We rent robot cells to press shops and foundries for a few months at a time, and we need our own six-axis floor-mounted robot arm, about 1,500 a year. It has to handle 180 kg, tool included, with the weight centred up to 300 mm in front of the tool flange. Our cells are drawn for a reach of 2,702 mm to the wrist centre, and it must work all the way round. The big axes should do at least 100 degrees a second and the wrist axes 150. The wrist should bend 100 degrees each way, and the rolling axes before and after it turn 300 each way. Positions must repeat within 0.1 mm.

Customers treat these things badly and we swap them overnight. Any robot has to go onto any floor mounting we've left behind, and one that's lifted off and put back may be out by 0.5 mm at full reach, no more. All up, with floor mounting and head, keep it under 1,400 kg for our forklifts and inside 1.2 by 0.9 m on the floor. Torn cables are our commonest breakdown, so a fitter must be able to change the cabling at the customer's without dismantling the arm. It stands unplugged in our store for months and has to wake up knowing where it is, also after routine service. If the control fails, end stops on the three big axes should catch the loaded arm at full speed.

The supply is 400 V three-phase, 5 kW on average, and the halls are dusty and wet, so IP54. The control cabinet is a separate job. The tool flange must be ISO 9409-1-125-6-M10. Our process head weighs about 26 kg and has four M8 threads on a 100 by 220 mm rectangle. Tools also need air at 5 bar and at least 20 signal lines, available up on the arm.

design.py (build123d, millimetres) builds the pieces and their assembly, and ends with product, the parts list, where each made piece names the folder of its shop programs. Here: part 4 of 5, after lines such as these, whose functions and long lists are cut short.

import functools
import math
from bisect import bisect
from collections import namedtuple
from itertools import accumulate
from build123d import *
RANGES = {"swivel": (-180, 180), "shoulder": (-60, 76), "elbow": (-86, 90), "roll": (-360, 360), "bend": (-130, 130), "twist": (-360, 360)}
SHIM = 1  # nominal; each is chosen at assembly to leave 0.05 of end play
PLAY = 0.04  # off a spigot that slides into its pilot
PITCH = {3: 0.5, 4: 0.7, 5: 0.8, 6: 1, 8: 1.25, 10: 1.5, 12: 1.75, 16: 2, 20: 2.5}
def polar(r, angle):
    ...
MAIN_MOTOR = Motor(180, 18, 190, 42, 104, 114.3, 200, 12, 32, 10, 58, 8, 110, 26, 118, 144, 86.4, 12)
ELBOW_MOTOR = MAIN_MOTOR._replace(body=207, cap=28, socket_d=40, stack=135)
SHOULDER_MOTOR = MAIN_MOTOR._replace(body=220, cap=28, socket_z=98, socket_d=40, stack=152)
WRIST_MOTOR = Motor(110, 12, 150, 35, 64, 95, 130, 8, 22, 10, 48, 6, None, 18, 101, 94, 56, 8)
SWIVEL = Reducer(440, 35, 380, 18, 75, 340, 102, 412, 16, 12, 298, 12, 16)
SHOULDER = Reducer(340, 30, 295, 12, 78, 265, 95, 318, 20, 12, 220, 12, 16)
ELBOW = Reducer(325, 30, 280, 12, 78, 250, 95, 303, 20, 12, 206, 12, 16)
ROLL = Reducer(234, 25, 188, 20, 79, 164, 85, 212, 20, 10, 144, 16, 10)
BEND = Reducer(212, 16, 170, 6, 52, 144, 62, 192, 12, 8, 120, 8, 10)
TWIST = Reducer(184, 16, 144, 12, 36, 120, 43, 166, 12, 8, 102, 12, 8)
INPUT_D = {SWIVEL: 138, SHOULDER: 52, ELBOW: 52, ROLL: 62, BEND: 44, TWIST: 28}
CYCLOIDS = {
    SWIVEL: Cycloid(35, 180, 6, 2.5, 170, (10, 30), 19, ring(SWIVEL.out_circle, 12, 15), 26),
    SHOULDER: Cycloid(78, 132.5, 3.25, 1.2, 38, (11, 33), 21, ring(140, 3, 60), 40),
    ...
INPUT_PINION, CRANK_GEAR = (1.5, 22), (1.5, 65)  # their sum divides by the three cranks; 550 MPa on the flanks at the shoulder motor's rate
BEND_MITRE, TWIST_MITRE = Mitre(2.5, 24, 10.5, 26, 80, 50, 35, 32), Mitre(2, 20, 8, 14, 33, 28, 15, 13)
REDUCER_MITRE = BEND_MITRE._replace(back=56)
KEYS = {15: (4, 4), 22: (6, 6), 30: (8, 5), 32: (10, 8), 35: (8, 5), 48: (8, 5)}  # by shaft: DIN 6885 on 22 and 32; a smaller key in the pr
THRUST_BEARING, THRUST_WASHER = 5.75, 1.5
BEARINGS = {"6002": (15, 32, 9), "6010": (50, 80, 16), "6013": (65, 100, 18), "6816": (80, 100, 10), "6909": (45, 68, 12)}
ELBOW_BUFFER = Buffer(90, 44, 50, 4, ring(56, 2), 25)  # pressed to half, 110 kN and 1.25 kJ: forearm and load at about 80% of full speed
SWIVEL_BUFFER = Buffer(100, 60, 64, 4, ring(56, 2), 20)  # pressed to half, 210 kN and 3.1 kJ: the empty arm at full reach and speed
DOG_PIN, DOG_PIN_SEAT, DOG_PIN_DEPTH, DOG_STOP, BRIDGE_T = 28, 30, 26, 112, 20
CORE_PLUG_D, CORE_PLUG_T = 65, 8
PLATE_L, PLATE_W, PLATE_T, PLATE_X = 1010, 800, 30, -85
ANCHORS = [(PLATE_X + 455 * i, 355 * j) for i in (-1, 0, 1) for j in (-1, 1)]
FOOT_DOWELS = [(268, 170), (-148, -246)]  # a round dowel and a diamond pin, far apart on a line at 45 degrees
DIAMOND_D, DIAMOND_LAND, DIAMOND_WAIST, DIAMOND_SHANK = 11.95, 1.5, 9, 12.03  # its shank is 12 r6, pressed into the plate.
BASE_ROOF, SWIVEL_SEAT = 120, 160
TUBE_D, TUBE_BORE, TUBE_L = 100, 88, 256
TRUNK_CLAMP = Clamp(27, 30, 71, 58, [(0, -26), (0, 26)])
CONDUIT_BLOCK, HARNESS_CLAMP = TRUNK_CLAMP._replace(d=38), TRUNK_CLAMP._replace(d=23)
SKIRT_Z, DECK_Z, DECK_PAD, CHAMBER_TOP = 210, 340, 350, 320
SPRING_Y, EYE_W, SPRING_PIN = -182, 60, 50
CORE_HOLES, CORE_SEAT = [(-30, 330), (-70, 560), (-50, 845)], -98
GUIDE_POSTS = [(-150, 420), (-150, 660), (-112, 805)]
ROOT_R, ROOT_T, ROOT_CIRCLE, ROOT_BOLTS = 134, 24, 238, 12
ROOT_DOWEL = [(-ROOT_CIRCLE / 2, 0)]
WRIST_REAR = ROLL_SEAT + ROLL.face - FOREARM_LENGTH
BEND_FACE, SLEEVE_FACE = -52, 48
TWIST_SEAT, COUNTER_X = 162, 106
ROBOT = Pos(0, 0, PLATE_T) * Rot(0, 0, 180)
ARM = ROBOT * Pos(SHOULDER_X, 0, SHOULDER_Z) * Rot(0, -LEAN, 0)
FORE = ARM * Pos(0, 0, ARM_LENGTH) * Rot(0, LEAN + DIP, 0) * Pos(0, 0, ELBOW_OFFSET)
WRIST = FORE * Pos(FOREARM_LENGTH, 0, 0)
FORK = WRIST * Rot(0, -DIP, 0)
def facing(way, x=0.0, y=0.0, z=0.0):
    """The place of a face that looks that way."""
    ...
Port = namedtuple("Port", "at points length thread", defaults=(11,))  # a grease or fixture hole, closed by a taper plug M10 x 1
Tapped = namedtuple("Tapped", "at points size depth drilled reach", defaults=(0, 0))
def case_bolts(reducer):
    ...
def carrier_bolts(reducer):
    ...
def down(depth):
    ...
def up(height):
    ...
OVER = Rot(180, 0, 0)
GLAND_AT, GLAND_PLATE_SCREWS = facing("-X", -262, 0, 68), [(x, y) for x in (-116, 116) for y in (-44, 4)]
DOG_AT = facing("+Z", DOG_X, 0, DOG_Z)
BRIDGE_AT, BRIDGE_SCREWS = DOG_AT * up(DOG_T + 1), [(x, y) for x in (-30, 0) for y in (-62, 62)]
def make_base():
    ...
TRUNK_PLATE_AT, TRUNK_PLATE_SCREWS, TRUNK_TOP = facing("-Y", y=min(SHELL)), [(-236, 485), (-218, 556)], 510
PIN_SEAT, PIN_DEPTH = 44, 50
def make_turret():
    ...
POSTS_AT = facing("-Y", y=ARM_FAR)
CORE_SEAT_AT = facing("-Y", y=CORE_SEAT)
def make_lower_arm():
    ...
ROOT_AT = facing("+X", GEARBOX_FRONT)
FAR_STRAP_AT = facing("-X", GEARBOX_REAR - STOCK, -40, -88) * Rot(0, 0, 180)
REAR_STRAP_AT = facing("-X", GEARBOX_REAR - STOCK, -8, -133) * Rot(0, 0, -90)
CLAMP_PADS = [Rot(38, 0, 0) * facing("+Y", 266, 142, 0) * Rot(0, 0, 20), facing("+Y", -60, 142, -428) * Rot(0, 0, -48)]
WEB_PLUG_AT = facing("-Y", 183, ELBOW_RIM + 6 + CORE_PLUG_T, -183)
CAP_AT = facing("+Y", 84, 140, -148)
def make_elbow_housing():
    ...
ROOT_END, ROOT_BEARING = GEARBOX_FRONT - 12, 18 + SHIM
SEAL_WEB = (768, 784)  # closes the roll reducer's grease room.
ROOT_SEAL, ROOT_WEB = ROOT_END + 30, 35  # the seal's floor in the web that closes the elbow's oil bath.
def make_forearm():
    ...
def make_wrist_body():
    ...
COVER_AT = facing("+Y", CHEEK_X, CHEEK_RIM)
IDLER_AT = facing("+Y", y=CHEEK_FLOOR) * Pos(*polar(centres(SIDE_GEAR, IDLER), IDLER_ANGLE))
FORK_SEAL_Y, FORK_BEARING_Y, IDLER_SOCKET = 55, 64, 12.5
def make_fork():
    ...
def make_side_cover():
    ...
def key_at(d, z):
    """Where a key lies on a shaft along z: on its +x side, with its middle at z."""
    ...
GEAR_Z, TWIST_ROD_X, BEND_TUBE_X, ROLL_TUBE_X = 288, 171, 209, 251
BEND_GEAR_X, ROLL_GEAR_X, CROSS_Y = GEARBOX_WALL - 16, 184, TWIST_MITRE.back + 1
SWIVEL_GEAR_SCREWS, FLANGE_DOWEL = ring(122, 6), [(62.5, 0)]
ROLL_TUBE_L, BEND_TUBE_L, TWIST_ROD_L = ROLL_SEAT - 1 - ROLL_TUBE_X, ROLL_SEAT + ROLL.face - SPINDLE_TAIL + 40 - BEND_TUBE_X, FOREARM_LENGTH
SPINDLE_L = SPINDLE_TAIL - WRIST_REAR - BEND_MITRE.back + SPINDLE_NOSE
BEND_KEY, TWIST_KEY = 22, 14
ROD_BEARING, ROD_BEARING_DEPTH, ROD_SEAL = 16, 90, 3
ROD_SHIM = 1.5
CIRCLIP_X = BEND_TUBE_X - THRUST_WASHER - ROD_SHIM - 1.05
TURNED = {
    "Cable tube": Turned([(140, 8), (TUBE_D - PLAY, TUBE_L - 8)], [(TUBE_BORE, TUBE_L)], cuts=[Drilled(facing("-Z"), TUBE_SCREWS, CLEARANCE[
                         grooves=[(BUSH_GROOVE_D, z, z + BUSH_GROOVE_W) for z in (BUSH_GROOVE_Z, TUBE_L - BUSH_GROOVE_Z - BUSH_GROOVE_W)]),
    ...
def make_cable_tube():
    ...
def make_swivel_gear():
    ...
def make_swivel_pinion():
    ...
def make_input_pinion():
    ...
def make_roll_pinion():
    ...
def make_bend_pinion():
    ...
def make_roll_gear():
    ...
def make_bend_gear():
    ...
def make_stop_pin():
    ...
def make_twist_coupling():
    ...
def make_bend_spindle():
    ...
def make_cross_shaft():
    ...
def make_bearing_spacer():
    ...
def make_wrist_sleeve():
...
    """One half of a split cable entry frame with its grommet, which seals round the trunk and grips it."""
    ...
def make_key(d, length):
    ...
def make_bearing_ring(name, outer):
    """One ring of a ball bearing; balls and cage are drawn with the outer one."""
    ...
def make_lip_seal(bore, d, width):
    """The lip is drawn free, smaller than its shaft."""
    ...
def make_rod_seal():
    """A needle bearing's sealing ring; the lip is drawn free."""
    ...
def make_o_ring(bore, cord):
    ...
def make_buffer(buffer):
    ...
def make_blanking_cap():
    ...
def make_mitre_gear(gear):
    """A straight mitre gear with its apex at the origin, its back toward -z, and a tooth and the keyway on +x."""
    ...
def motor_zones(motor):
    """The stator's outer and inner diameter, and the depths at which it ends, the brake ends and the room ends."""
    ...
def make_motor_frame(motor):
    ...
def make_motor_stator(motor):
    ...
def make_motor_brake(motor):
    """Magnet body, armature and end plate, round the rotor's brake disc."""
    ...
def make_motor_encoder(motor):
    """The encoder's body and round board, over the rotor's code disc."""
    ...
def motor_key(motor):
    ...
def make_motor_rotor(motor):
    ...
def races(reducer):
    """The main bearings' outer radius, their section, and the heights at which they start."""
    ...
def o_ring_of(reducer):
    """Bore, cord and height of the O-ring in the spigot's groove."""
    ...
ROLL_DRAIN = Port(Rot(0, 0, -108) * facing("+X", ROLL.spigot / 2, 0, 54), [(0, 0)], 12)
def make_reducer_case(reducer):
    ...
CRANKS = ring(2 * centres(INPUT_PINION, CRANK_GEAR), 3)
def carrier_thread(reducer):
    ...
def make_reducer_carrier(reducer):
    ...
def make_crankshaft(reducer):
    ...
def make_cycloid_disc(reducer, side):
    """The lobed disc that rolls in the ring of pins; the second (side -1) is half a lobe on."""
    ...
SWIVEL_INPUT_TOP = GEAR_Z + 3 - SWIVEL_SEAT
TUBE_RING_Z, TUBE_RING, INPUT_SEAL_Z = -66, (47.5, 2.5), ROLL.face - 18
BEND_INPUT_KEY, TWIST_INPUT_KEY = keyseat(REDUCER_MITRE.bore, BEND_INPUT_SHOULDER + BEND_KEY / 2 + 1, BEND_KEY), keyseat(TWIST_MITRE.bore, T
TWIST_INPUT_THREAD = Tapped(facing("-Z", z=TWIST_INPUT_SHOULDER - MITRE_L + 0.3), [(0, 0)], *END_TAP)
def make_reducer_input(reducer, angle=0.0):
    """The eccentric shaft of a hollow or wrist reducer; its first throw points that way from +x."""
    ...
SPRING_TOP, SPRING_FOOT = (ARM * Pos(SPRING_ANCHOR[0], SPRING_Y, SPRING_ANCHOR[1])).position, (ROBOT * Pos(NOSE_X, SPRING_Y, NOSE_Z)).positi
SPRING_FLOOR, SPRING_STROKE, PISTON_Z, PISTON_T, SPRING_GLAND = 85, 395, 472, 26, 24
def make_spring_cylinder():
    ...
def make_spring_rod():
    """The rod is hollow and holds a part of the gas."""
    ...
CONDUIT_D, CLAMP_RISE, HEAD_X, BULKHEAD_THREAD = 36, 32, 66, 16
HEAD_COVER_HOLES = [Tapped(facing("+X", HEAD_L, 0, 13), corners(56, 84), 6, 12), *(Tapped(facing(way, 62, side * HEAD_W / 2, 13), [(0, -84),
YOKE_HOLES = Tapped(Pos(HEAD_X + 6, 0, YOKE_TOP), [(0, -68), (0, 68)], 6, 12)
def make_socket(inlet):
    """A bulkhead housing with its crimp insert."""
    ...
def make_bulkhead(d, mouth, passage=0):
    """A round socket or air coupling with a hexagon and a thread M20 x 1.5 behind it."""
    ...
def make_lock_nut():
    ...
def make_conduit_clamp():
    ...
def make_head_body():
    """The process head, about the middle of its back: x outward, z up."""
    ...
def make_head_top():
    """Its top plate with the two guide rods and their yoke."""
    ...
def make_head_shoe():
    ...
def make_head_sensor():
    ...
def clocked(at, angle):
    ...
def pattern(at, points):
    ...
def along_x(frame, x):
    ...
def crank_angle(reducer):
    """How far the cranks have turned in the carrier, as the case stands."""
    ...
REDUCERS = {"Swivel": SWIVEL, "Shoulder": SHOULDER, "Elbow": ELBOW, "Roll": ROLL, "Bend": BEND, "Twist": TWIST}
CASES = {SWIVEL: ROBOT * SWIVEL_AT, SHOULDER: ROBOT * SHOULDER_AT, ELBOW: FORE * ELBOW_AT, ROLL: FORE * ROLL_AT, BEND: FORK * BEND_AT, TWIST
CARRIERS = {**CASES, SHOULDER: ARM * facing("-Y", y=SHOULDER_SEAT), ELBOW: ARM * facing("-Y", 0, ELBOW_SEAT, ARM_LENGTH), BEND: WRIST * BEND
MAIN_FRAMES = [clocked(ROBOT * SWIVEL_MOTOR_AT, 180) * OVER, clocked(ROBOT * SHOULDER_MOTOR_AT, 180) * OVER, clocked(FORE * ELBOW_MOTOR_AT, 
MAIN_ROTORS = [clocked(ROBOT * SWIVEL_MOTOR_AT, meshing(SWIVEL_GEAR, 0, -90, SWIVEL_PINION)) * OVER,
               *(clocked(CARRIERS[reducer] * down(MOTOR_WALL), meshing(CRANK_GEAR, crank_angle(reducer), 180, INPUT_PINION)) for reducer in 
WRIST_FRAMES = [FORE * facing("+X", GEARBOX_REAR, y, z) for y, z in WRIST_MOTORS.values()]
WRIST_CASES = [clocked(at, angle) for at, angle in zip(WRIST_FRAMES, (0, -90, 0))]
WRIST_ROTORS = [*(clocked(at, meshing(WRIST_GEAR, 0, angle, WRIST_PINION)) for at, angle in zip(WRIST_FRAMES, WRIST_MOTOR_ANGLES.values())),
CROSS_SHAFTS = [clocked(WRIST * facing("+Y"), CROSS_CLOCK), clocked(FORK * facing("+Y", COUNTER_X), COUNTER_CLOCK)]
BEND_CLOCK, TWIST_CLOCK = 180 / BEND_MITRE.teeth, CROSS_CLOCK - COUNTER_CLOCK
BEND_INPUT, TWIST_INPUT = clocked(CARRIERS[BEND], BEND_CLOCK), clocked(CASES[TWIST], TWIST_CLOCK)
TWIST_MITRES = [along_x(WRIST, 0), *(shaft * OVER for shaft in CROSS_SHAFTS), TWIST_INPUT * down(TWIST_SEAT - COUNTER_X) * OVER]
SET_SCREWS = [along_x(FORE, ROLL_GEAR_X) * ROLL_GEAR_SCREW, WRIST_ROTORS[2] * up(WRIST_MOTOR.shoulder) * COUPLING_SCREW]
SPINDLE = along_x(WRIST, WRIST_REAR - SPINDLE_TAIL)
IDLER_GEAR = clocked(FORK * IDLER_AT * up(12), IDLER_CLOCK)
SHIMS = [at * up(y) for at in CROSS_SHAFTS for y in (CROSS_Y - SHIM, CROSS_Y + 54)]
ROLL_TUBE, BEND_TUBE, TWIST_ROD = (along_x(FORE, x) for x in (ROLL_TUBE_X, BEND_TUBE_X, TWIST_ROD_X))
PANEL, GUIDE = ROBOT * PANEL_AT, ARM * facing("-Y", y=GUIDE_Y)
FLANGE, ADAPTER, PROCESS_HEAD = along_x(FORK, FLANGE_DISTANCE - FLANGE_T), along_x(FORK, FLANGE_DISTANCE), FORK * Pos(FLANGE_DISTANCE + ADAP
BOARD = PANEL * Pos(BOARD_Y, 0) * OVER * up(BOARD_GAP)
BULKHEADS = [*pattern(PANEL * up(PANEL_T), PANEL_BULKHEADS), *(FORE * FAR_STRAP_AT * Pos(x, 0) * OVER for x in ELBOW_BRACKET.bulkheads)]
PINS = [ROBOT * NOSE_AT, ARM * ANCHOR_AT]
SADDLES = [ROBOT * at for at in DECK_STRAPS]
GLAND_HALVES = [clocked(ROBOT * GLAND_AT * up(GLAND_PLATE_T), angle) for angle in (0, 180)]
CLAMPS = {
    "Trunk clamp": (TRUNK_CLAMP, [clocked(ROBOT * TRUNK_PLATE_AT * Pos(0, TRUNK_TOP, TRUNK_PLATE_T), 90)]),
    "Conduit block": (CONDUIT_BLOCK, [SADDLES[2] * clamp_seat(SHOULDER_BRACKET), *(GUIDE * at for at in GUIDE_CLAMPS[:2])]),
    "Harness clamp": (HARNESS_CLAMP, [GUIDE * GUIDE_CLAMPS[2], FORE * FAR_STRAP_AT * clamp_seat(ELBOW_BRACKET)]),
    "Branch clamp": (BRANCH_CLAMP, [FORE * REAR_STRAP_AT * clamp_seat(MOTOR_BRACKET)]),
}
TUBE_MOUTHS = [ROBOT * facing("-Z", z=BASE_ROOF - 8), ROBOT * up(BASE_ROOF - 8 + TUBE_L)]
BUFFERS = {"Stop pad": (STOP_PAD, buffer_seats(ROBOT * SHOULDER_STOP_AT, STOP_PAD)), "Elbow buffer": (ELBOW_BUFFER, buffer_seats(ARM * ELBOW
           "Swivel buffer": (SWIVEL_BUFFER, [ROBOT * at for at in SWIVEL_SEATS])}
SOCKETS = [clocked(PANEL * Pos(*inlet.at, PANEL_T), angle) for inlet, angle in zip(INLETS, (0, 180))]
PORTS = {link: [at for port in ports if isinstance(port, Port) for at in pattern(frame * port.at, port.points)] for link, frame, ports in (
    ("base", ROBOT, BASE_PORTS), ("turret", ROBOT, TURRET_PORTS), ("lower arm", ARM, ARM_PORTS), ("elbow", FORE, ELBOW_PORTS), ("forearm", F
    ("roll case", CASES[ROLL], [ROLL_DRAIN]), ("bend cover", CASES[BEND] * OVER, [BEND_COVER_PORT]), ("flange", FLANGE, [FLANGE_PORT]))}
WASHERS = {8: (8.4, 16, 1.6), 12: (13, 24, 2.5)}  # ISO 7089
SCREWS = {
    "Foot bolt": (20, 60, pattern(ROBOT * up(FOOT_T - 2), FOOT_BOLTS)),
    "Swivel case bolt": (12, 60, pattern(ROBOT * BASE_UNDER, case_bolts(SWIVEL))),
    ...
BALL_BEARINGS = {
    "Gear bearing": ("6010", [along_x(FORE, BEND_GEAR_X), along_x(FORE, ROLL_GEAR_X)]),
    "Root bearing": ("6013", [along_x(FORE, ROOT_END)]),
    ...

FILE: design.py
# Parallel keys: (shaft, length, places)
FITTED_KEYS = {
    "Main motor key": (32, 40, [at * key_at(*motor_key(MAIN_MOTOR)[:2]) for at in MAIN_ROTORS]),
    "Wrist motor key": (22, 32, [at * key_at(*motor_key(WRIST_MOTOR)[:2]) for at in WRIST_ROTORS]),
    "Tube key": (30, 32, [ROLL_TUBE * TURNED["Roll tube"].cuts[0].at, BEND_TUBE * TURNED["Bend tube"].cuts[0].at]),
    "Bend mitre key": (35, BEND_KEY, [SPINDLE * TURNED["Bend spindle"].cuts[0].at, BEND_INPUT * BEND_INPUT_KEY.at]),
    "Twist mitre key": (15, TWIST_KEY, [TWIST_ROD * TURNED["Twist rod"].cuts[0].at, *(at * up(TWIST_MITRE.front) * TURNED["Cross shaft"].cuts[0].at for at in CROSS_SHAFTS), TWIST_INPUT * TWIST_INPUT_KEY.at]),
}


def screws(name):
    size, length, places = SCREWS[name]
    return [at * make_screw(size, length) for at in places]


def washers(name):
    size, _, places = SCREWS[name]
    return [at * down(WASHERS[size][2]) * make_ring(*WASHERS[size]) for at in places]


def bearing_rings(name, outer):
    size, places = BALL_BEARINGS[name]
    return [at * make_bearing_ring(size, outer) for at in places]


def keys(name):
    shaft, length, places = FITTED_KEYS[name]
    return [at * make_key(shaft, length) for at in places]


def buffers(name):
    buffer, places = BUFFERS[name]
    shape = make_buffer(buffer)
    return [at * shape for at in places]


def clamp_halves(name):
    clamp, places = CLAMPS[name]
    shape = make_clamp_half(clamp)
    return [half * shape for at in places for half in (at, at * up(clamp.height) * OVER)]


def main_bearings(reducer):
    out, w, heights = races(reducer)
    return [CASES[reducer] * up(z) * make_ring(2 * (out - w), 2 * out, w) for z in heights]


def output_seal(reducer):
    return CASES[reducer] * up(reducer.top) * OVER * make_lip_seal(reducer.carrier - PLAY, 2 * races(reducer)[0], 7)


def spigot_ring(reducer):
    bore, cord, z = o_ring_of(reducer)
    return CASES[reducer] * up(z) * make_o_ring(bore, cord)


def crankshafts(reducer):
    return [clocked(at, crank_angle(reducer)) * make_crankshaft(reducer) for at in pattern(CARRIERS[reducer], CRANKS)]


def disc_place(reducer, k):
    gear = CYCLOIDS[reducer]
    return CARRIERS[reducer] * Pos(*polar(gear.eccentric, crank_angle(reducer) + 180 * k), gear.discs[k])


def motor_bearings(motor, frames):
    return [at * down(z) * make_ring(motor.shaft + 8.04, motor.shaft + 32, 14) for at in frames for z in (20, motor_zones(motor)[4] + 14)]


def spring_half(start, end, side):
    return Plane(start, x_dir=(end - start).cross(Vector(0, side, 0)), z_dir=end - start).location


if __name__ == "__main__":
    assembly = Compound(children=[
        ROBOT * down(PLATE_T) * make_floor_plate(),  # Floor plate-1
        ROBOT * make_base(),  # Base-1
        ROBOT * make_turret(),  # Turret-1
        ARM * make_lower_arm(),  # Lower arm-1
        FORE * make_elbow_housing(),  # Elbow housing-1
        FORE * make_forearm(),  # Forearm-1
        WRIST * make_wrist_body(),  # Wrist body-1
        FORK * make_fork(),  # Fork-1
        FORK * COVER_AT * make_side_cover(),  # Side cover-1
        CASES[BEND] * OVER * make_bend_cover(),  # Bend cover-1
        FLANGE * make_tool_flange(),  # Tool flange-1
        ROBOT * up(BASE_ROOF - 8) * make_cable_tube(),  # Cable tube-1
        ROBOT * up(GEAR_Z) * make_swivel_gear(),  # Swivel gear-1
        MAIN_ROTORS[0] * up(MAIN_MOTOR.shoulder) * make_swivel_pinion(),  # Swivel pinion-1
        WRIST_ROTORS[0] * up(WRIST_MOTOR.shoulder) * make_roll_pinion(),  # Roll pinion-1
        WRIST_ROTORS[1] * up(WRIST_MOTOR.shoulder) * make_bend_pinion(),  # Bend pinion-1
        WRIST_ROTORS[2] * up(WRIST_MOTOR.shoulder) * make_twist_coupling(),  # Twist coupling-1
        along_x(FORE, ROLL_GEAR_X) * make_roll_gear(),  # Roll gear-1
        along_x(FORE, BEND_GEAR_X) * make_bend_gear(),  # Bend gear-1
        ROLL_TUBE * make_roll_tube(),  # Roll tube-1
        BEND_TUBE * make_bend_tube(),  # Bend tube-1
        TWIST_ROD * make_twist_rod(),  # Twist rod-1
        ROBOT * DOG_AT * make_swivel_dog(),  # Swivel dog-1
        ROBOT * BRIDGE_AT * make_dog_bridge(),  # Dog bridge-1
        ROBOT * DOG_AT * down(DOG_PIN_DEPTH) * make_stop_pin(),  # Stop pin-1
        ROBOT * GLAND_AT * make_gland_plate(),  # Gland plate-1
        PANEL * Pos(BOARD_Y, 0, PANEL_T) * make_battery_hatch(),  # Battery hatch-1
        SADDLES[2] * make_shoulder_bracket(),  # Shoulder bracket-1
        ROBOT * TRUNK_PLATE_AT * make_trunk_plate(),  # Trunk plate-1
        SPINDLE * make_bend_spindle(),  # Bend spindle-1
        WRIST * facing("+Y", y=CROSS_Y) * make_wrist_sleeve(),  # Wrist sleeve-1
        FORK * facing("+Y", COUNTER_X, CROSS_Y) * make_bearing_cartridge(),  # Bearing cartridge-1
        IDLER_GEAR * make_idler_gear(),  # Idler gear-1
        FORK * IDLER_AT * down(12) * make_idler_pin(),  # Idler pin-1
        PANEL * make_connector_plate(),  # Connector plate-1
        BOARD * make_encoder_board(),  # Encoder board-1
        GUIDE * make_harness_guide(),  # Harness guide-1
        FORE * FAR_STRAP_AT * make_elbow_bracket(),  # Elbow bracket-1
        FORE * REAR_STRAP_AT * make_motor_bracket(),  # Motor bracket-1
        ADAPTER * make_head_adapter(),  # Head adapter-1
        *[at * up(MAIN_MOTOR.shoulder) * make_input_pinion() for at in MAIN_ROTORS[1:]],  # Input pinion
        *[at * up(TWIST_MITRE.front) * make_cross_shaft() for at in CROSS_SHAFTS],  # Cross shaft
        *[at * up(CROSS_Y + 9) * make_bearing_spacer() for at in CROSS_SHAFTS],  # Bearing spacer
        *[at * up(CROSS_Y + 55) * make_side_gear() for at in CROSS_SHAFTS],  # Side gear
        *[at * down(PIN_DEPTH - 1) * make_spring_pin() for at in PINS],  # Spring pin
        *[at * up(EYE_W + 4.2) * make_pin_cap() for at in PINS],  # Pin cap
        *[at * make_harness_saddle() for at in SADDLES[:2]],  # Harness saddle
        *[at * make_guide_post() for at in pattern(ARM * POSTS_AT, GUIDE_POSTS)],  # Guide post
        CASES[SWIVEL] * make_reducer_case(SWIVEL),  # Swivel case-1
        CARRIERS[SWIVEL] * make_reducer_carrier(SWIVEL),  # Swivel carrier-1
        *main_bearings(SWIVEL),  # Swivel main bearing
        output_seal(SWIVEL),  # Swivel seal-1
        spigot_ring(SWIVEL),  # Swivel O ring-1
        CASES[SWIVEL] * make_reducer_input(SWIVEL),  # Swivel input-1
        disc_place(SWIVEL, 0) * make_cycloid_disc(SWIVEL, 1),  # Swivel rear disc-1
        disc_place(SWIVEL, 1) * make_cycloid_disc(SWIVEL, -1),  # Swivel front disc-1
        CASES[SHOULDER] * make_reducer_case(SHOULDER),  # Shoulder case-1
        CARRIERS[SHOULDER] * make_reducer_carrier(SHOULDER),  # Shoulder carrier-1
        *main_bearings(SHOULDER),  # Shoulder main bearing
        output_seal(SHOULDER),  # Shoulder seal-1
        spigot_ring(SHOULDER),  # Shoulder O ring-1
        *crankshafts(SHOULDER),  # Shoulder crankshaft
        disc_place(SHOULDER, 0) * make_cycloid_disc(SHOULDER, 1),  # Shoulder rear disc-1
        disc_place(SHOULDER, 1) * make_cycloid_disc(SHOULDER, -1),  # Shoulder front disc-1
        CASES[ELBOW] * make_reducer_case(ELBOW),  # Elbow case-1
        CARRIERS[ELBOW] * make_reducer_carrier(ELBOW),  # Elbow carrier-1
        *main_bearings(ELBOW),  # Elbow main bearing
        output_seal(ELBOW),  # Elbow seal-1
        spigot_ring(ELBOW),  # Elbow O ring-1
        *crankshafts(ELBOW),  # Elbow crankshaft
        disc_place(ELBOW, 0) * make_cycloid_disc(ELBOW, 1),  # Elbow rear disc-1
        disc_place(ELBOW, 1) * make_cycloid_disc(ELBOW, -1),  # Elbow front disc-1
        CASES[ROLL] * make_reducer_case(ROLL),  # Roll case-1
        CARRIERS[ROLL] * make_reducer_carrier(ROLL),  # Roll carrier-1
        *main_bearings(ROLL),  # Roll main bearing
        output_seal(ROLL),  # Roll seal-1
        spigot_ring(ROLL),  # Roll O ring-1
        CASES[ROLL] * make_reducer_input(ROLL),  # Roll input-1
        disc_place(ROLL, 0) * make_cycloid_disc(ROLL, 1),  # Roll rear disc-1
        disc_place(ROLL, 1) * make_cycloid_disc(ROLL, -1),  # Roll front disc-1
        CASES[BEND] * make_reducer_case(BEND),  # Bend case-1
        CARRIERS[BEND] * make_reducer_carrier(BEND),  # Bend carrier-1
        *main_bearings(BEND),  # Bend main bearing
        output_seal(BEND),  # Bend seal-1
        spigot_ring(BEND),  # Bend O ring-1
        BEND_INPUT * make_reducer_input(BEND, crank_angle(BEND) - BEND_CLOCK),  # Bend input-1
        disc_place(BEND, 0) * make_cycloid_disc(BEND, 1),  # Bend rear disc-1
        disc_place(BEND, 1) * make_cycloid_disc(BEND, -1),  # Bend front disc-1
        CASES[TWIST] * make_reducer_case(TWIST),  # Twist case-1
        CARRIERS[TWIST] * make_reducer_carrier(TWIST),  # Twist carrier-1
        *main_bearings(TWIST),  # Twist main bearing
        output_seal(TWIST),  # Twist seal-1
        spigot_ring(TWIST),  # Twist O ring-1
        TWIST_INPUT * make_reducer_input(TWIST, -TWIST_CLOCK),  # Twist input-1
        disc_place(TWIST, 0) * make_cycloid_disc(TWIST, 1),  # Twist rear disc-1
        disc_place(TWIST, 1) * make_cycloid_disc(TWIST, -1),  # Twist front disc-1
        MAIN_FRAMES[0] * make_motor_frame(MAIN_MOTOR),  # Main motor frame-1
        MAIN_FRAMES[0] * make_motor_stator(MAIN_MOTOR),  # Main motor stator-1
        MAIN_FRAMES[0] * make_motor_brake(MAIN_MOTOR),  # Main motor brake-1
        MAIN_FRAMES[0] * make_motor_encoder(MAIN_MOTOR),  # Main motor encoder-1
        MAIN_ROTORS[0] * make_motor_rotor(MAIN_MOTOR),  # Main motor rotor-1
        *motor_bearings(MAIN_MOTOR, MAIN_FRAMES[:1]),  # Main motor bearing
        MAIN_FRAMES[2] * make_motor_frame(ELBOW_MOTOR),  # Elbow motor frame-1
        MAIN_FRAMES[2] * make_motor_stator(ELBOW_MOTOR),  # Elbow motor stator-1
        MAIN_FRAMES[2] * make_motor_brake(ELBOW_MOTOR),  # Elbow motor brake-1
        MAIN_FRAMES[2] * make_motor_encoder(ELBOW_MOTOR),  # Elbow motor encoder-1
        MAIN_ROTORS[2] * make_motor_rotor(ELBOW_MOTOR),  # Elbow motor rotor-1
        *motor_bearings(ELBOW_MOTOR, MAIN_FRAMES[2:]),  # Elbow motor bearing
        MAIN_FRAMES[1] * make_motor_frame(SHOULDER_MOTOR),  # Shoulder motor frame-1
        MAIN_FRAMES[1] * make_motor_stator(SHOULDER_MOTOR),  # Shoulder motor stator-1
        MAIN_FRAMES[1] * make_motor_brake(SHOULDER_MOTOR),  # Shoulder motor brake-1
        MAIN_FRAMES[1] * make_motor_encoder(SHOULDER_MOTOR),  # Shoulder motor encoder-1
        MAIN_ROTORS[1] * make_motor_rotor(SHOULDER_MOTOR),  # Shoulder motor rotor-1
        *motor_bearings(SHOULDER_MOTOR, MAIN_FRAMES[1:2]),  # Shoulder motor bearing
        *[at * make_motor_frame(WRIST_MOTOR) for at in WRIST_CASES],  # Wrist motor frame
        *[at * make_motor_stator(WRIST_MOTOR) for at in WRIST_FRAMES],  # Wrist motor stator
        *[at * make_motor_brake(WRIST_MOTOR) for at in WRIST_FRAMES],  # Wrist motor brake
        *[at * make_motor_encoder(WRIST_MOTOR) for at in WRIST_FRAMES],  # Wrist motor encoder
        *[at * make_motor_rotor(WRIST_MOTOR) for at in WRIST_ROTORS],  # Wrist motor rotor
        *motor_bearings(WRIST_MOTOR, WRIST_FRAMES),  # Wrist motor bearing
        along_x(WRIST, 0) * make_mitre_gear(BEND_MITRE),  # Bend mitre gear-1

        BEND_INPUT * up(BEND.face - BEND_FACE) * make_mitre_gear(REDUCER_MITRE),  # Short mitre gear-1
        *[at * make_mitre_gear(TWIST_MITRE) for at in TWIST_MITRES],  # Twist mitre gear
        spring_half(SPRING_TOP, SPRING_FOOT, -1) * make_spring_cylinder(),  # Spring cylinder-1
        spring_half(SPRING_FOOT, SPRING_TOP, 1) * make_spring_rod(),  # Spring rod-1
        ROBOT * up(CHAMBER_TOP + 10) * OVER * make_lip_seal(TUBE_D - PLAY, TUBE_D + 20, 12),  # Tube seal-1
        FORK * facing("+Y", y=FORK_SEAL_Y) * make_lip_seal(80, 95, 8),  # Fork seal-1
        CASES[ROLL] * up(INPUT_SEAL_Z + 8) * OVER * make_lip_seal(42, 55, 8),  # Input seal-1
        CASES[ROLL] * up(ROLL.face - 9) * make_lip_seal(42, INPUT_D[ROLL] + PLAY, 8),  # Spindle seal-1
        CASES[ROLL] * up(TUBE_RING_Z) * make_o_ring(*TUBE_RING),  # Tube O ring-1
        *[at * make_rod_seal() for at in (BEND_TUBE * up(ROD_BEARING_DEPTH - ROD_BEARING) * OVER, SPINDLE * up(SPINDLE_L - 12 - ROD_SEAL))],  # Rod seal
        *buffers("Stop pad"),  # Stop pad
        *buffers("Elbow buffer"),  # Elbow buffer
        *buffers("Swivel buffer"),  # Swivel buffer
        *clamp_halves("Trunk clamp"),  # Trunk clamp
        *clamp_halves("Conduit block"),  # Conduit block
        *clamp_halves("Harness clamp"),  # Harness clamp
        *clamp_halves("Branch clamp"),  # Branch clamp
        *[at * make_gland_half() for at in GLAND_HALVES],  # Trunk gland
        *[at * make_tube_bush() for at in TUBE_MOUTHS],  # Tube bush
        FORE * CAP_AT * make_blanking_cap(),  # Blanking cap-1
        *[at * make_ring(15.03, 21, 12) for at in (SPINDLE * up(SPINDLE_L - 12), IDLER_GEAR * up(1))],  # Needle bearing
        *[at * make_ring(15.03, 21, ROD_BEARING) for at in (BEND_TUBE * up(ROD_BEARING_DEPTH - ROD_BEARING), BEND_TUBE * up(BEND_TUBE_L + 1))],  # Rod bearing
        along_x(WRIST, -TWIST_MITRE.back - THRUST_BEARING) * make_ring(15.1, 28, THRUST_BEARING),  # Thrust bearing-1
        along_x(FORE, CIRCLIP_X + 1 + ROD_SHIM) * make_ring(15.1, 25, THRUST_WASHER),  # Thrust washer-1
        along_x(FORE, CIRCLIP_X + 1) * make_ring(15, 21, ROD_SHIM),  # Rod shim-1
        *[at * make_ring(15, 21, SHIM) for at in SHIMS],  # Shim
        along_x(FORE, ROOT_END + ROOT_BEARING - SHIM) * make_ring(80, 99.9, SHIM),  # Root shim-1
        along_x(WRIST, WRIST_REAR) * make_ring(55, 67.9, SHIM),  # Spindle shim-1
        along_x(FORE, CIRCLIP_X) * make_circlip(),  # Circlip-1
        *[at * make_set_screw() for at in SET_SCREWS],  # Set screw
        *[at * down(TWIST_MITRE.front) * make_ring(5.5, 20, 2) for at in TWIST_MITRES],  # Mitre washer
        *[at * make_lip_seal(48, 62, 8) for at in (along_x(FORE, SEAL_WEB[1] - 8), along_x(FORE, ROOT_SEAL) * OVER)],  # Forearm seal
        *[at * make_core_plug() for at in (*pattern(ARM * CORE_SEAT_AT, CORE_HOLES), FORE * WEB_PLUG_AT)],  # Core plug
        *[at * make_ring(0, 10, 20) for at in pattern(FORE * ROOT_AT * down(11), ROOT_DOWEL)],  # Forearm dowel
        *washers("Forearm bolt"),  # Forearm washer
        *washers("Bend case bolt"),  # Bend cover washer
        *[at * make_ring(0, 10, 20) for at in pattern(ADAPTER * down(9), FLANGE_DOWEL)],  # Flange dowel
        MAIN_ROTORS[0] * up(64) * make_ring(9, 44, 4),  # Swivel pinion washer-1
        *[at * up(z) * make_ring(6.6, 32, 4) for at, z in zip(WRIST_ROTORS, (83, 59))],  # Wrist pinion washer
        *[at * down(2) * make_ring(5.5, 25, 2) for name in ("Side gear screw", "Idler screw") for at in SCREWS[name][2]],  # Side gear washer
        *[at * make_plug() for places in PORTS.values() for at in places],  # Screw plug
        SOCKETS[0] * make_socket(POWER_INLET),  # Base socket-1
        SOCKETS[1] * make_socket(ENCODER_INLET),  # Encoder socket-1
        *[at * make_bulkhead(23, 19) for at in BULKHEADS[::2]],  # User socket
        *[at * make_bulkhead(21, 15, 6.5) for at in BULKHEADS[1::2]],  # Air coupling
        *[at * OVER * up(t) * make_lock_nut() for at, t in zip(BULKHEADS, 2 * [PANEL_T] + 2 * [ELBOW_BRACKET.t])],  # Lock nut
        *[at * make_ring(3, 4.2, PANEL_T + BOARD_GAP) for at in pattern(BOARD * down(BOARD_GAP + PANEL_T), BOARD_SCREWS)],  # Standoff
        ROBOT * Pos(*FOOT_DOWELS[0], -20) * make_ring(0, 12, 40),  # Foot dowel-1
        clocked(ROBOT * Pos(*FOOT_DOWELS[1]), -45) * make_diamond_pin(),  # Diamond pin-1
        *[at * make_anchor_stud() for at in pattern(ROBOT * up(42), ANCHORS)],  # Anchor stud
        *[at * make_ring(21, 37, 3) for at in pattern(ROBOT, ANCHORS)],  # Anchor washer
        *[at * make_anchor_nut() for at in pattern(ROBOT * up(3), ANCHORS)],  # Anchor nut
        *[FORE * at * make_conduit_clamp() for at in CLAMP_PADS],  # Conduit clamp
        PROCESS_HEAD * make_head_body(),  # Head body-1
        PROCESS_HEAD * make_head_top(),  # Head top-1
        PROCESS_HEAD * make_head_shoe(),  # Head shoe-1
        PROCESS_HEAD * make_head_sensor(),  # Head sensor-1
        *bearing_rings("Gear bearing", outer=False),  # Gear bearing inner
        *bearing_rings("Gear bearing", outer=True),  # Gear bearing outer
        *bearing_rings("Root bearing", outer=False),  # Root bearing inner
        *bearing_rings("Root bearing", outer=True),  # Root bearing outer
        *bearing_rings("Spindle bearing", outer=False),  # Spindle bearing inner
        *bearing_rings("Spindle bearing", outer=True),  # Spindle bearing outer
        *bearing_rings("Fork bearing", outer=False),  # Fork bearing inner
        *bearing_rings("Fork bearing", outer=True),  # Fork bearing outer
        *bearing_rings("Cross bearing", outer=False),  # Cross bearing inner
        *bearing_rings("Cross bearing", outer=True),  # Cross bearing outer
        *keys("Main motor key"),  # Main motor key
        *keys("Wrist motor key"),  # Wrist motor key
        *keys("Tube key"),  # Tube key
        *keys("Bend mitre key"),  # Bend mitre key
        *keys("Twist mitre key"),  # Twist mitre key
        *screws("Foot bolt"),  # Foot bolt
        *screws("Swivel case bolt"),  # Swivel case bolt
        *screws("Swivel carrier bolt"),  # Swivel carrier bolt
        *screws("Swivel gear screw"),  # Swivel gear screw
        *screws("Tube screw"),  # Tube screw
        *screws("Panel screw"),  # Panel screw
        *screws("Socket screw"),  # Socket screw
        *screws("Board screw"),  # Board screw
        *screws("Saddle screw"),  # Saddle screw
        *screws("Bracket screw"),  # Bracket screw
        *screws("Earth screw"),  # Earth screw
        *screws("Main motor bolt"),  # Main motor bolt
        *screws("Elbow motor bolt"),  # Elbow motor bolt
        *screws("Trunk plate screw"),  # Trunk plate screw
        *screws("Trunk clamp screw"),  # Trunk clamp screw
        *screws("Stop pad screw"),  # Stop pad screw
        *screws("Elbow buffer screw"),  # Elbow buffer screw
        *screws("Swivel buffer screw"),  # Swivel buffer screw
        *screws("Conduit block screw"),  # Conduit block screw
        *screws("Harness clamp screw"),  # Harness clamp screw
        *screws("Branch clamp screw"),  # Branch clamp screw
        *screws("Gland plate screw"),  # Gland plate screw
        *screws("Gland screw"),  # Gland screw
        *screws("Hatch screw"),  # Hatch screw
        *screws("Bridge bolt"),  # Bridge bolt
        *screws("Mitre screw"),  # Mitre screw
        *screws("Swivel pinion screw"),  # Swivel pinion screw
        *screws("Input pinion screw"),  # Input pinion screw
        *screws("Shoulder case bolt"),  # Shoulder case bolt
        *screws("Shoulder carrier bolt"),  # Shoulder carrier bolt
        *screws("Elbow case bolt"),  # Elbow case bolt
        *screws("Elbow carrier bolt"),  # Elbow carrier bolt
        *screws("Pin bolt"),  # Pin bolt
        *screws("Guide bolt"),  # Guide bolt
        *screws("Wrist motor screw"),  # Wrist motor screw
        *screws("Roll pinion screw"),  # Roll pinion screw
        *screws("Bend pinion screw"),  # Bend pinion screw
        *screws("Forearm bolt"),  # Forearm bolt
        *screws("Roll case bolt"),  # Roll case bolt
        *screws("Roll carrier bolt"),  # Roll carrier bolt
        *screws("Bend case bolt"),  # Bend case bolt
        *screws("Bend carrier bolt"),  # Bend carrier bolt
        *screws("Sleeve screw"),  # Sleeve screw
        *screws("Cartridge screw"),  # Cartridge screw
        *screws("Side gear screw"),  # Side gear screw
        *screws("Idler screw"),  # Idler screw
        *screws("Cover screw"),  # Cover screw
        *screws("Twist case bolt"),  # Twist case bolt
        *screws("Flange bolt"),  # Flange bolt
        *screws("Adapter bolt"),  # Adapter bolt
        *screws("Head bolt"),  # Head bolt
        *screws("Head cover screw"),  # Head cover screw
        *screws("Blanking screw"),  # Blanking screw
    ])

    def every(*names):
        """All copies of those screws."""
        return [f"{name}-{k + 1}" for name in names for k in range(len(SCREWS[name][2]))]

    def some(name, first, last):
        return [f"{name}-{k}" for k in range(first, last + 1)]

    def motor(kind, k):
        """The parts of a motor that stand still."""
        return [*(f"{kind} motor {part}-{k}" for part in ("frame", "stator", "brake", "encoder")), *some(f"{kind} motor bearing", 2 * k - 1, 2 * k)]

    def case(name):
        return [f"{name} case-1", *some(f"{name} main bearing", 1, 2), f"{name} seal-1", f"{name} O ring-1"]

    def reducer(name):
        cranks = some(f"{name} crankshaft", 1, 3) if name in ("Shoulder", "Elbow") else [f"{name} input-1"]
        return [*case(name), f"{name} carrier-1", f"{name} rear disc-1", f"{name} front disc-1", *cranks]

    def bearing(name, k):
        return [f"{name} bearing inner-{k}", f"{name} bearing outer-{k}"]

    def plugs(link):
        before = sum(len(places) for places in list(PORTS.values())[:list(PORTS).index(link)])
        return some("Screw plug", before + 1, before + len(PORTS[link]))

    def way(at, x=0, y=0, z=1):
        return list((at * Pos(x, y, z)).position - at.position)

    def spot(at, x=0, y=0, z=0):
        return list((at * Pos(x, y, z)).position)

    def hinge(name, on, moves, at, **more):
        return {"name": name, "type": "hinge", "on": on, "moves": moves, "at": spot(at), "axis": way(at), **more}

    def spinning(name, on, at):
        return hinge(name, on, name, at)

    def geared(follows, drive, ratio, follower, driver, **more):
        return {"follows": follows, "drive": drive, "ratio": ratio, "between": [follower, driver], **more}

    def put(copies, at, travel):
        """A step of assembly: the copies come along the place's z, from below it if the travel is negative."""
        return {"put": [copies] if isinstance(copies, str) else copies, "from": way(at, z=math.copysign(1, travel)), "travel": abs(travel)}

    def drive_in(name, first=1, last=0):
        _, length, places = SCREWS[name]
        return put(some(name, first, last or len(places)), places[first - 1], length + 2)

    def one_by_one(name):
        return [drive_in(name, k, k) for k in range(1, len(SCREWS[name][2]) + 1)]

    def lay_key(name, k):
        return put(f"{name}-{k}", FITTED_KEYS[name][2][k - 1], 8)

    def lock(k, travel):
        return put(f"Set screw-{k}", SET_SCREWS[k - 1], travel)

    def twist_mitre(k):
        return [f"{name}-{k}" for name in ("Twist mitre gear", "Twist mitre key", "Mitre washer", "Mitre screw")]

    def fit_twist_mitre(k):
        at = TWIST_MITRES[k - 1]
        return [lay_key("Twist mitre key", k), put(f"Twist mitre gear-{k}", at, 25), put(f"Mitre washer-{k}", at, 5), drive_in("Mitre screw", k, k)]

    def clamps(name, first, last):
        return [*some(name, 2 * first - 1, 2 * last), *some(f"{name} screw", 2 * first - 1, 2 * last)]

    def close_clamp(name, k):
        at = CLAMPS[name][1][k - 1]
        return [put(f"{name}-{2 * k - 1}", at, 5), put(f"{name}-{2 * k}", at, 25), drive_in(f"{name} screw", 2 * k - 1, 2 * k)]

    def group(name, first, *steps):
        return {"group": name, "steps": [{"put": [first] if isinstance(first, str) else first}, *steps]}

    # By axis: the motor's kind and number, its sizes, its place and its screws.
    MOTORS = dict(zip(AXES, [("Main", 1, MAIN_MOTOR, MAIN_FRAMES[0], some("Main motor bolt", 1, 4)), ("Shoulder", 1, SHOULDER_MOTOR, MAIN_FRAMES[1], some("Main motor bolt", 5, 8)),
                             ("Elbow", 1, ELBOW_MOTOR, MAIN_FRAMES[2], every("Elbow motor bolt")),
                             *(("Wrist", k, WRIST_MOTOR, at, some("Wrist motor screw", 4 * k - 3, 4 * k)) for k, at in enumerate(WRIST_CASES, 1))]))

    def fit_motor(axis, *on_shaft, last=()):
        kind, k, sizes, at, bolts = MOTORS[axis]
        key = lay_key("Wrist motor key" if sizes is WRIST_MOTOR else "Main motor key", AXES.index(axis) % 3 + 1)
        return [group(f"{axis} motor", [*motor(kind, k), f"{kind} motor rotor-{k}"], key, *(put(copy, at, 110) for copy in on_shaft), *last), put(f"@{axis} motor", at, -150), put(bolts, at, -42)]

    def fit_buffers(name):
        return [step for k, at in enumerate(BUFFERS[name][1], 1) for step in (put(f"{name}-{k}", at, 5), drive_in(f"{name} screw", 2 * k - 1, 2 * k))]

    def fit_bulkheads(k):
        at = BULKHEADS[2 * k - 1]
        return [put([f"User socket-{k}", f"Air coupling-{k}"], at, 25), put(some("Lock nut", 2 * k - 1, 2 * k), at, -20)]

    def plug_steps(link):
        return [put(name, at, 12) for name, at in zip(plugs(link), PORTS[link])]

    def cross_unit(k, housing):
        at = CROSS_SHAFTS[k - 1]
        return group(f"cross shaft {k}", housing, put(bearing("Cross", 2 * k - 1), at, -20), put(f"Bearing spacer-{k}", at, 60), put(bearing("Cross", 2 * k), at, 30),
                     group(f"mitre shaft {k}", f"Cross shaft-{k}", put(f"Shim-{2 * k - 1}", at, -25), *fit_twist_mitre(k + 1)), put(f"@mitre shaft {k}", at, -100), put(f"Shim-{2 * k}", at, 35))

    BLUE, BLACK, STEEL = "#1a43a8 paint", "#17181b paint", "blackened steel"
    MADE = {
        ("cast iron", BLUE): ["Base"],
        ("ductile iron", BLUE): ["Turret", "Lower arm", "Wrist body"],
        ("aluminium A356", BLUE): ["Elbow housing", "Forearm", "Fork", "Side cover"],  # the foundry delivers the first three solution-treated and aged, T6
        ("aluminium 6061-T6", BLUE): ["Bend cover"],
        ("aluminium 6061-T6", "aluminium"): ["Head adapter"],
        ("mild steel S235", "#d9d3c3 paint"): ["Floor plate"],
        ("mild steel S235", BLUE): ["Connector plate", "Battery hatch", "Gland plate"],
        ("structural steel S355", BLUE): ["Dog bridge"],
        ("mild steel S235", BLACK): ["Guide post"],
        ("structural steel S355", BLACK): ["Harness guide", "Trunk plate", "Swivel dog", *STRAPS],
        ("structural steel S355", "steel"): ["Cable tube"],
        # These gears are finish-hobbed in hardened and tempered bar and then gas-nitrided, so that no quench follows the cutting of their teeth: quality 6 to 7.
        ("alloy steel 42CrMo4", "steel"): [name for name, piece in TURNED.items() if piece.teeth or piece.splines or piece.hub_splines or piece.hard],
        ("alloy steel 42CrMo4", STEEL): ["Stop pin"],
        ("case-hardening steel 16MnCr5", "steel"): ["Idler pin", "Spring pin"],
        ("steel C45", "steel"): ["Bearing spacer", "Wrist sleeve", "Bearing cartridge"],
        ("steel C45", STEEL): ["Tool flange"],
        ("steel C45", BLUE): ["Pin cap"],
        ("FR4", "green plastic"): ["Encoder board"],
    }
    pieces = {name: {"folder": name.lower().replace(" ", "_"), "material": material, "finish": finish} for (material, finish), names in MADE.items() for name in names}

    def threads(cuts):
        tapped = [(at, cut.size, PITCH[cut.size], cut.depth) if isinstance(cut, Tapped) else (at, 10, 1, cut.thread) for cut in cuts if isinstance(cut, (Tapped, Port)) for at in pattern(cut.at, cut.points)]
        return [{"male": False, "d": d, "pitch": pitch, "from": spot(at), "to": spot(at, z=-depth)} for at, d, pitch, depth in tapped]

    def stud(d, pitch, top, length):
        return [{"male": True, "d": d, "pitch": pitch, "from": [0, 0, top], "to": [0, 0, top - length]}]

    def bought(name, sold_as, material="steel", finish="steel", **more):
        pieces[name] = {"bought": sold_as, "material": material, "finish": finish, **more}

    PINS_OF = {name: CYCLOIDS[sizes].pins for name, sizes in REDUCERS.items()}
    RATIOS = {**PINS_OF, **{name: 1 + PINS_OF[name] * CRANK_GEAR[1] / INPUT_PINION[1] for name in ("Shoulder", "Elbow")}, "Roll": PINS_OF["Roll"] - 1, "Twist": PINS_OF["Twist"] - 1}
    for name, kind, rated, case_kg, carrier_kg in (("Swivel", "hollow", 3136, 18, 46), ("Shoulder", "two-stage", 7700, 12.2, 26), ("Elbow", "two-stage", 5200, 11.5, 23),
                                                   ("Roll", "hollow", 1000, 6.5, 10), ("Bend", "flat", 1000, 3.4, 4.6), ("Twist", "flat", 620, 2.5, 3)):
        unit, sizes = f"cycloidal reducer, {kind}, {RATIOS[name]:.0f}:1, {rated} N m", REDUCERS[name]
        bought(f"{name} case", unit, finish=BLUE if name in ("Roll", "Bend", "Twist") else "steel", grams=1000 * case_kg, threads=threads([Tapped(facing("-Z"), case_bolts(sizes), sizes.bolt, sizes.flange)] * (sizes is SWIVEL) + [ROLL_DRAIN] * (sizes is ROLL)))
        bought(f"{name} carrier", unit, grams=1000 * carrier_kg, threads=threads([Tapped(up(sizes.face), carrier_bolts(sizes), sizes.out_bolt, carrier_thread(sizes))] * (sizes not in (SWIVEL, BEND))))
        bought(f"{name} seal", unit, "rubber NBR", "black rubber")
        bought(f"{name} O ring", unit, "rubber NBR", "black rubber")
        for part in ("main bearing", "rear disc", "front disc", "crankshaft" if sizes in (SHOULDER, ELBOW) else "input"):
            bought(f"{name} {part}", unit)
    pieces["Swivel input"]["threads"] = threads([Tapped(up(SWIVEL_INPUT_TOP), SWIVEL_GEAR_SCREWS, 6, 14)])
    pieces["Twist input"]["threads"] = threads([TWIST_INPUT_THREAD])
    # Each motor's kW are at 1500 rpm; its winding is chosen for its axis's top speed, where it gives 390 V at most.
    for kind, sizes, rating, grams in (("Main", MAIN_MOTOR, "4.4 kW, 28 N m at 18 A, peak 71 N m, 4000 rpm", (5400, 6200, 4900, 250, 4600, 190)),
                                       ("Elbow", ELBOW_MOTOR, "5.5 kW, 35 N m at 22 A, peak 88 N m, 4000 rpm", (5900, 7500, 4900, 250, 5400, 190)),
                                       ("Shoulder", SHOULDER_MOTOR, "6.6 kW, 42 N m at 29 A, peak 105 N m, 4500 rpm", (6300, 8800, 4900, 250, 6200, 190)),
                                       ("Wrist", WRIST_MOTOR, "1.5 kW, 9.6 N m at 6.5 A, peak 25 N m, 4000 rpm", (1700, 2200, 1000, 100, 1800, 130))):
        unit = f"AC servo motor 400 V {rating}, with shaft seal, 24 V brake and absolute encoder"
        for part, weight in zip(("frame", "stator", "brake", "encoder", "rotor", "bearing"), grams):
            bought(f"{kind} motor {part}", unit, finish={"frame": BLACK, "stator": "copper", "encoder": "green plastic"}.get(part, "steel"), grams=weight)
        pieces[f"{kind} motor rotor"]["threads"] = threads([Tapped(up(sizes.shaft_end), [(0, 0)], sizes.screw, 24)])
    for name, (size, length, _) in SCREWS.items():
        painted = name in ("Roll case bolt", "Roll carrier bolt", "Forearm bolt", "Bend case bolt", "Twist case bolt", "Cover screw", "Blanking screw")
        pieces[name] = {"bought": f"ISO4762 M{size}x{length}", "finish": BLUE if painted else STEEL}
    for name, (size, _) in BALL_BEARINGS.items():
        for side in ("inner", "outer"):
            bought(f"{name} {side}", "open ball bearing {} C3, {} x {} x {}".format(size, *BEARINGS[size]))
    for name, (shaft, length, _) in FITTED_KEYS.items():
        bought(name, "parallel key with round ends, {} x {} x {}".format(*KEYS[shaft], length))
    for name, gear in (("Bend mitre gear", BEND_MITRE), ("Short mitre gear", REDUCER_MITRE), ("Twist mitre gear", TWIST_MITRE)):
        bought(name, f"mitre bevel gear, module {gear.module}, {gear.teeth} teeth, hardened and lapped, ground bore {gear.bore} x {gear.back - gear.front} with keyway")
    for name, grams in (("Spring cylinder", 12500), ("Spring rod", 11500)):
        bought(name, f"gas spring balancer, 21.5 kN out, 31 kN in, stroke {SPRING_STROKE}, with filling valve and bushed eyes", finish=BLUE, grams=grams)
    for name, finish, grams in (("Head body", "#a9abad paint", 14000), ("Head top", BLACK, 9000), ("Head shoe", BLACK, 2500), ("Head sensor", "#8a3412 plastic", 500)):
        bought(name, "process head of the cell", "aluminium", finish, grams=grams)
    pieces["Head body"]["threads"] = threads([Tapped(facing("-X"), HEAD_SCREWS, 8, 18), *HEAD_COVER_HOLES])
    pieces["Head top"]["threads"] = threads([YOKE_HOLES])
    bought("Tube seal", "lip seal DIN 3760 100 x 120 x 12", "rubber NBR", "black rubber")
    bought("Fork seal", "rotary lip seal 80 x 95 x 8", "rubber NBR", "black rubber")
    bought("Forearm seal", "lip seal DIN 3760 48 x 62 x 8", "rubber NBR", "black rubber")
    bought("Core plug", f"bore end cap VK {CORE_PLUG_D} x {CORE_PLUG_T}", "rubber NBR", "black rubber")
    bought("Input seal", "lip seal DIN 3760 42 x 55 x 8, double lip", "rubber NBR", "black rubber")
    bought("Spindle seal", "lip seal DIN 3760 42 x 62 x 8, double lip", "rubber NBR", "black rubber")
    bought("Rod seal", "sealing ring G 15 x 21 x 3", "rubber NBR", "black rubber")
    bought("Tube O ring", "O-ring {} x {}".format(*TUBE_RING), "rubber NBR", "black rubber")
    bought("Tube bush", f"bell-mouth snap bush for a bore of {TUBE_BORE}", "PA6", "black plastic")
    bought("Trunk gland", f"half of a split cable entry frame, IP54, with strain-relieving grommet for {TRUNK_CLAMP.d}", "PA6", "black plastic", threads=threads([GLAND_THREAD]))
    for name, (clamp, _) in CLAMPS.items():
        bought(name, f"half of a block clamp DIN 3015-1 for {clamp.d}, " + ("ribbed for corrugated conduit" if clamp is CONDUIT_BLOCK else "lined with rubber"), "PA6", "black plastic")
    for name, buffer, shore in (("Elbow buffer", ELBOW_BUFFER, 92), ("Swivel buffer", SWIVEL_BUFFER, 95)):
        bought(name, f"polyurethane buffer {buffer.length} x {buffer.width} x {buffer.t}, {shore} Shore A, on a steel plate with two holes", "TPU", "black rubber")
    bought("Diamond pin", f"diamond locating pin, hardened, shank 12 r6 x 20, head {DIAMOND_D} x 20 with lands of {DIAMOND_LAND}")
    bought("Rod shim", f"shim rings DIN 988 15 x 21, {ROD_SHIM} nominal")
    bought("Mitre washer", "shaft end washer 5.5 x 20 x 2")
    bought("Circlip", "circlip DIN 471 15 x 1", "spring steel", STEEL, flexible=True)
    bought("Root shim", "shim ring DIN 988 80 x 100 x 1")
    bought("Spindle shim", "shim ring DIN 988 55 x 68 x 1")
    bought("Stop pad", "rectangular buffer 60 x 32 x 20, 90 Shore A, on a steel plate with two holes", "rubber NBR", "black rubber", grams=90)
    bought("Blanking cap", "threaded blanking cap M10, head 44", "PA6", "#8a3412 plastic", threads=stud(10, PITCH[10], 0, 11))
    bought("Needle bearing", "needle bearing HK1512, 15 x 21 x 12")
    bought("Rod bearing", "sealed needle bearing HK1516-2RS, greased for life, 15 x 21 x 16")
    bought("Thrust bearing", "needle thrust bearing AXK 1528 between washers AS 1528 and LS 1528, 15 x 28 x 5.75")
    bought("Thrust washer", "dry-running PTFE-faced thrust washer 15 x 25 x 1.5")
    bought("Shim", "shim ring DIN 988 15 x 21 x 1")
    bought("Swivel pinion washer", "shaft end washer 9 x 44 x 4")
    bought("Wrist pinion washer", "shaft end washer 6.6 x 32 x 4")
    bought("Side gear washer", "shaft end washer 5.5 x 25 x 2")
    bought("Screw plug", "taper screw plug DIN 906 M10 x 1", finish="zinc steel", threads=stud(10, 1, -0.5, 8))
    bought("Base socket", "heavy-duty bulkhead socket, size 24B, single lever, earthed frame with three crimp modules of 4 x 40 A and three of 8 x 16 A, 500 V", "aluminium", "grey paint", grams=430)
    bought("Encoder socket", "heavy-duty bulkhead socket, size 6B, single lever, crimp insert of 24 x 10 A", "aluminium", "grey paint", grams=190)
    bought("User socket", "round bulkhead socket M23, 26 crimp contacts, thread M20 x 1.5", "brass", "chrome", grams=70, threads=stud(20, 1.5, 0, BULKHEAD_THREAD))
    bought("Air coupling", "bulkhead push-in coupling with check valve, 3/8 inch hose, thread M20 x 1.5", "brass", "brass", grams=60, threads=stud(20, 1.5, 0, BULKHEAD_THREAD))
    bought("Lock nut", "lock nut M20 x 1.5", "brass", "chrome", threads=[{"male": False, "d": 20, "pitch": 1.5, "from": [0, 0, 0], "to": [0, 0, 3.5]}])
    bought("Conduit clamp", "conduit holder for size 36, with stud M8", "PA6", "black plastic", threads=stud(8, PITCH[8], 0, 11))
    for name, size in (("Set screw", "ISO4026 M6x6"), ("Flange dowel", "ISO2338 10x20"), ("Forearm dowel", "ISO2338 10x20"),
                       ("Standoff", "STANDOFF M3x20"), ("Foot dowel", "ISO2338 12x40"), ("Anchor stud", "ROD M20x72"), ("Anchor washer", "ISO7089 M20"), ("Anchor nut", "ISO4032 M20")):
        pieces[name] = {"bought": size}
    for name, size in (("Forearm washer", 12), ("Bend cover washer", 8)):
        pieces[name] = {"bought": f"ISO7089 M{size}", "finish": BLUE}

    HEAD_PARTS = ["Head body-1", "Head top-1", "Head shoe-1", "Head sensor-1"]
    bodies = {
        "base": ["Base-1"],
        "swivel dog": ["Swivel dog-1"],
        "turret": ["Turret-1", "Swivel carrier-1", "Tube seal-1", "Spring pin-1", "Pin cap-1", "Pin bolt-1", *motor("Main", 1), *motor("Shoulder", 1), *case("Shoulder"), *some("Stop pad", 1, 2), *some("Stop pad screw", 1, 4),
                   "Trunk plate-1", *clamps("Trunk clamp", 1, 1), *some("Harness saddle", 1, 2), "Shoulder bracket-1", *clamps("Conduit block", 1, 1),
                   *every("Main motor bolt", "Swivel carrier bolt", "Shoulder case bolt", "Saddle screw", "Trunk plate screw"), *plugs("turret")],

        "lower arm": ["Lower arm-1", "Shoulder carrier-1", "Elbow carrier-1", "Spring pin-2", "Pin cap-2", "Pin bolt-2", "Harness guide-1", *some("Guide post", 1, 3),
                      *some("Elbow buffer", 1, 2), *clamps("Conduit block", 2, 3), *clamps("Harness clamp", 1, 1), *some("Core plug", 1, 3), *every("Elbow buffer screw", "Shoulder carrier bolt", "Elbow carrier bolt", "Guide bolt"), *plugs("lower arm")],
        "upper arm": ["Elbow housing-1", "Forearm-1", *case("Elbow"), *case("Roll"), *motor("Elbow", 1), *motor("Wrist", 1), *motor("Wrist", 2)[:4], *motor("Wrist", 3)[:4], "Gear bearing outer-1", "Root bearing outer-1", "Root shim-1",
                      *some("Forearm seal", 1, 2), *clamps("Harness clamp", 2, 2), *clamps("Branch clamp", 1, 1), *plugs("roll case"),
                      "Elbow bracket-1", "Motor bracket-1", "Blanking cap-1", "User socket-2", "Air coupling-2", *some("Lock nut", 3, 4), *some("Conduit clamp", 1, 2), "Core plug-4", "Forearm dowel-1", *some("Forearm washer", 1, ROOT_BOLTS),
                      *every("Elbow motor bolt", "Bracket screw", "Elbow case bolt", "Wrist motor screw", "Forearm bolt", "Roll case bolt", "Blanking screw"), *plugs("elbow"), *plugs("forearm")],
        "wrist": ["Wrist body-1", "Roll carrier-1", "Bend carrier-1", "Wrist sleeve-1", "Spindle shim-1", "Spindle seal-1", "Fork bearing inner-1", *some("Spindle bearing outer", 1, 2), *some("Cross bearing outer", 1, 2),
                  *every("Roll carrier bolt", "Bend carrier bolt", "Sleeve screw"), *plugs("wrist")],
        "fork": ["Fork-1", "Side cover-1", "Bend cover-1", *case("Bend"), *case("Twist"), "Bearing cartridge-1", "Idler pin-1", "Side gear washer-3", "Idler screw-1", "Fork bearing outer-1", "Fork seal-1",
                 *some("Cross bearing outer", 3, 4), *some("Bend cover washer", 1, BEND.bolts), *every("Bend case bolt", "Twist case bolt", "Cartridge screw", "Cover screw"), *plugs("fork"), *plugs("bend cover")],
        "flange": ["Tool flange-1", "Twist carrier-1", *plugs("flange"), "Flange dowel-1", "Head adapter-1", *HEAD_PARTS, *every("Flange bolt", "Adapter bolt", "Head bolt", "Head cover screw")],
        "spring cylinder": ["Spring cylinder-1"],
        "spring rod": ["Spring rod-1"],
        "swivel rotor": ["Main motor rotor-1", "Main motor key-1", "Swivel pinion-1", "Swivel pinion washer-1", "Swivel pinion screw-1"],
        "swivel input": ["Swivel input-1", "Swivel gear-1", *every("Swivel gear screw")],
        "roll rotor": ["Wrist motor rotor-1", "Wrist motor key-1", "Roll pinion-1", "Wrist pinion washer-1", "Roll pinion screw-1"],
        "roll input": ["Roll gear-1", "Roll tube-1", "Roll input-1", "Input seal-1", "Tube O ring-1", "Set screw-1", "Tube key-1", "Root bearing inner-1", "Gear bearing outer-2"],
        "bend rotor with roll": some("Wrist motor bearing", 3, 4),
        "twist rotor with bend": some("Wrist motor bearing", 5, 6),
        "bend rotor": ["Wrist motor rotor-2", "Wrist motor key-2", "Bend pinion-1", "Wrist pinion washer-2", "Bend pinion screw-1"],
        "bend shaft": ["Bend spindle-1", "Bend gear-1", "Bend tube-1", "Bend mitre gear-1", "Bend mitre key-1", "Needle bearing-1", *some("Rod bearing", 1, 2), *some("Rod seal", 1, 2), "Tube key-2", *some("Gear bearing inner", 1, 2), *some("Spindle bearing inner", 1, 2)],
        "bend input": ["Bend input-1", "Short mitre gear-1", "Bend mitre key-2"],
        "twist rotor": ["Wrist motor rotor-3", "Wrist motor key-3", "Twist coupling-1", "Set screw-2", "Twist rod-1", "Circlip-1", "Rod shim-1", "Thrust washer-1", *twist_mitre(1), "Thrust bearing-1"],
        **{name: [*(f"{part}-{k}" for part in ("Cross shaft", "Bearing spacer", "Side gear", "Side gear washer", "Side gear screw")), *twist_mitre(k + 1),
                  *some("Shim", 2 * k - 1, 2 * k), *some("Cross bearing inner", 2 * k - 1, 2 * k)] for k, name in ((1, "cross shaft"), (2, "counter shaft"))},
        "idler": ["Idler gear-1", "Needle bearing-2"],
        "twist input": ["Twist input-1", *twist_mitre(4)],
    }

    def reach(joint, drawn=0):
        return [drawn + end for end in RANGES[joint]]

    # The ranges are the bare robot's: the process head meets the forearm 12 degrees before the end of B, so the cell limits that axis.
    SPRING_AT = spring_half(SPRING_TOP, SPRING_FOOT, -1)
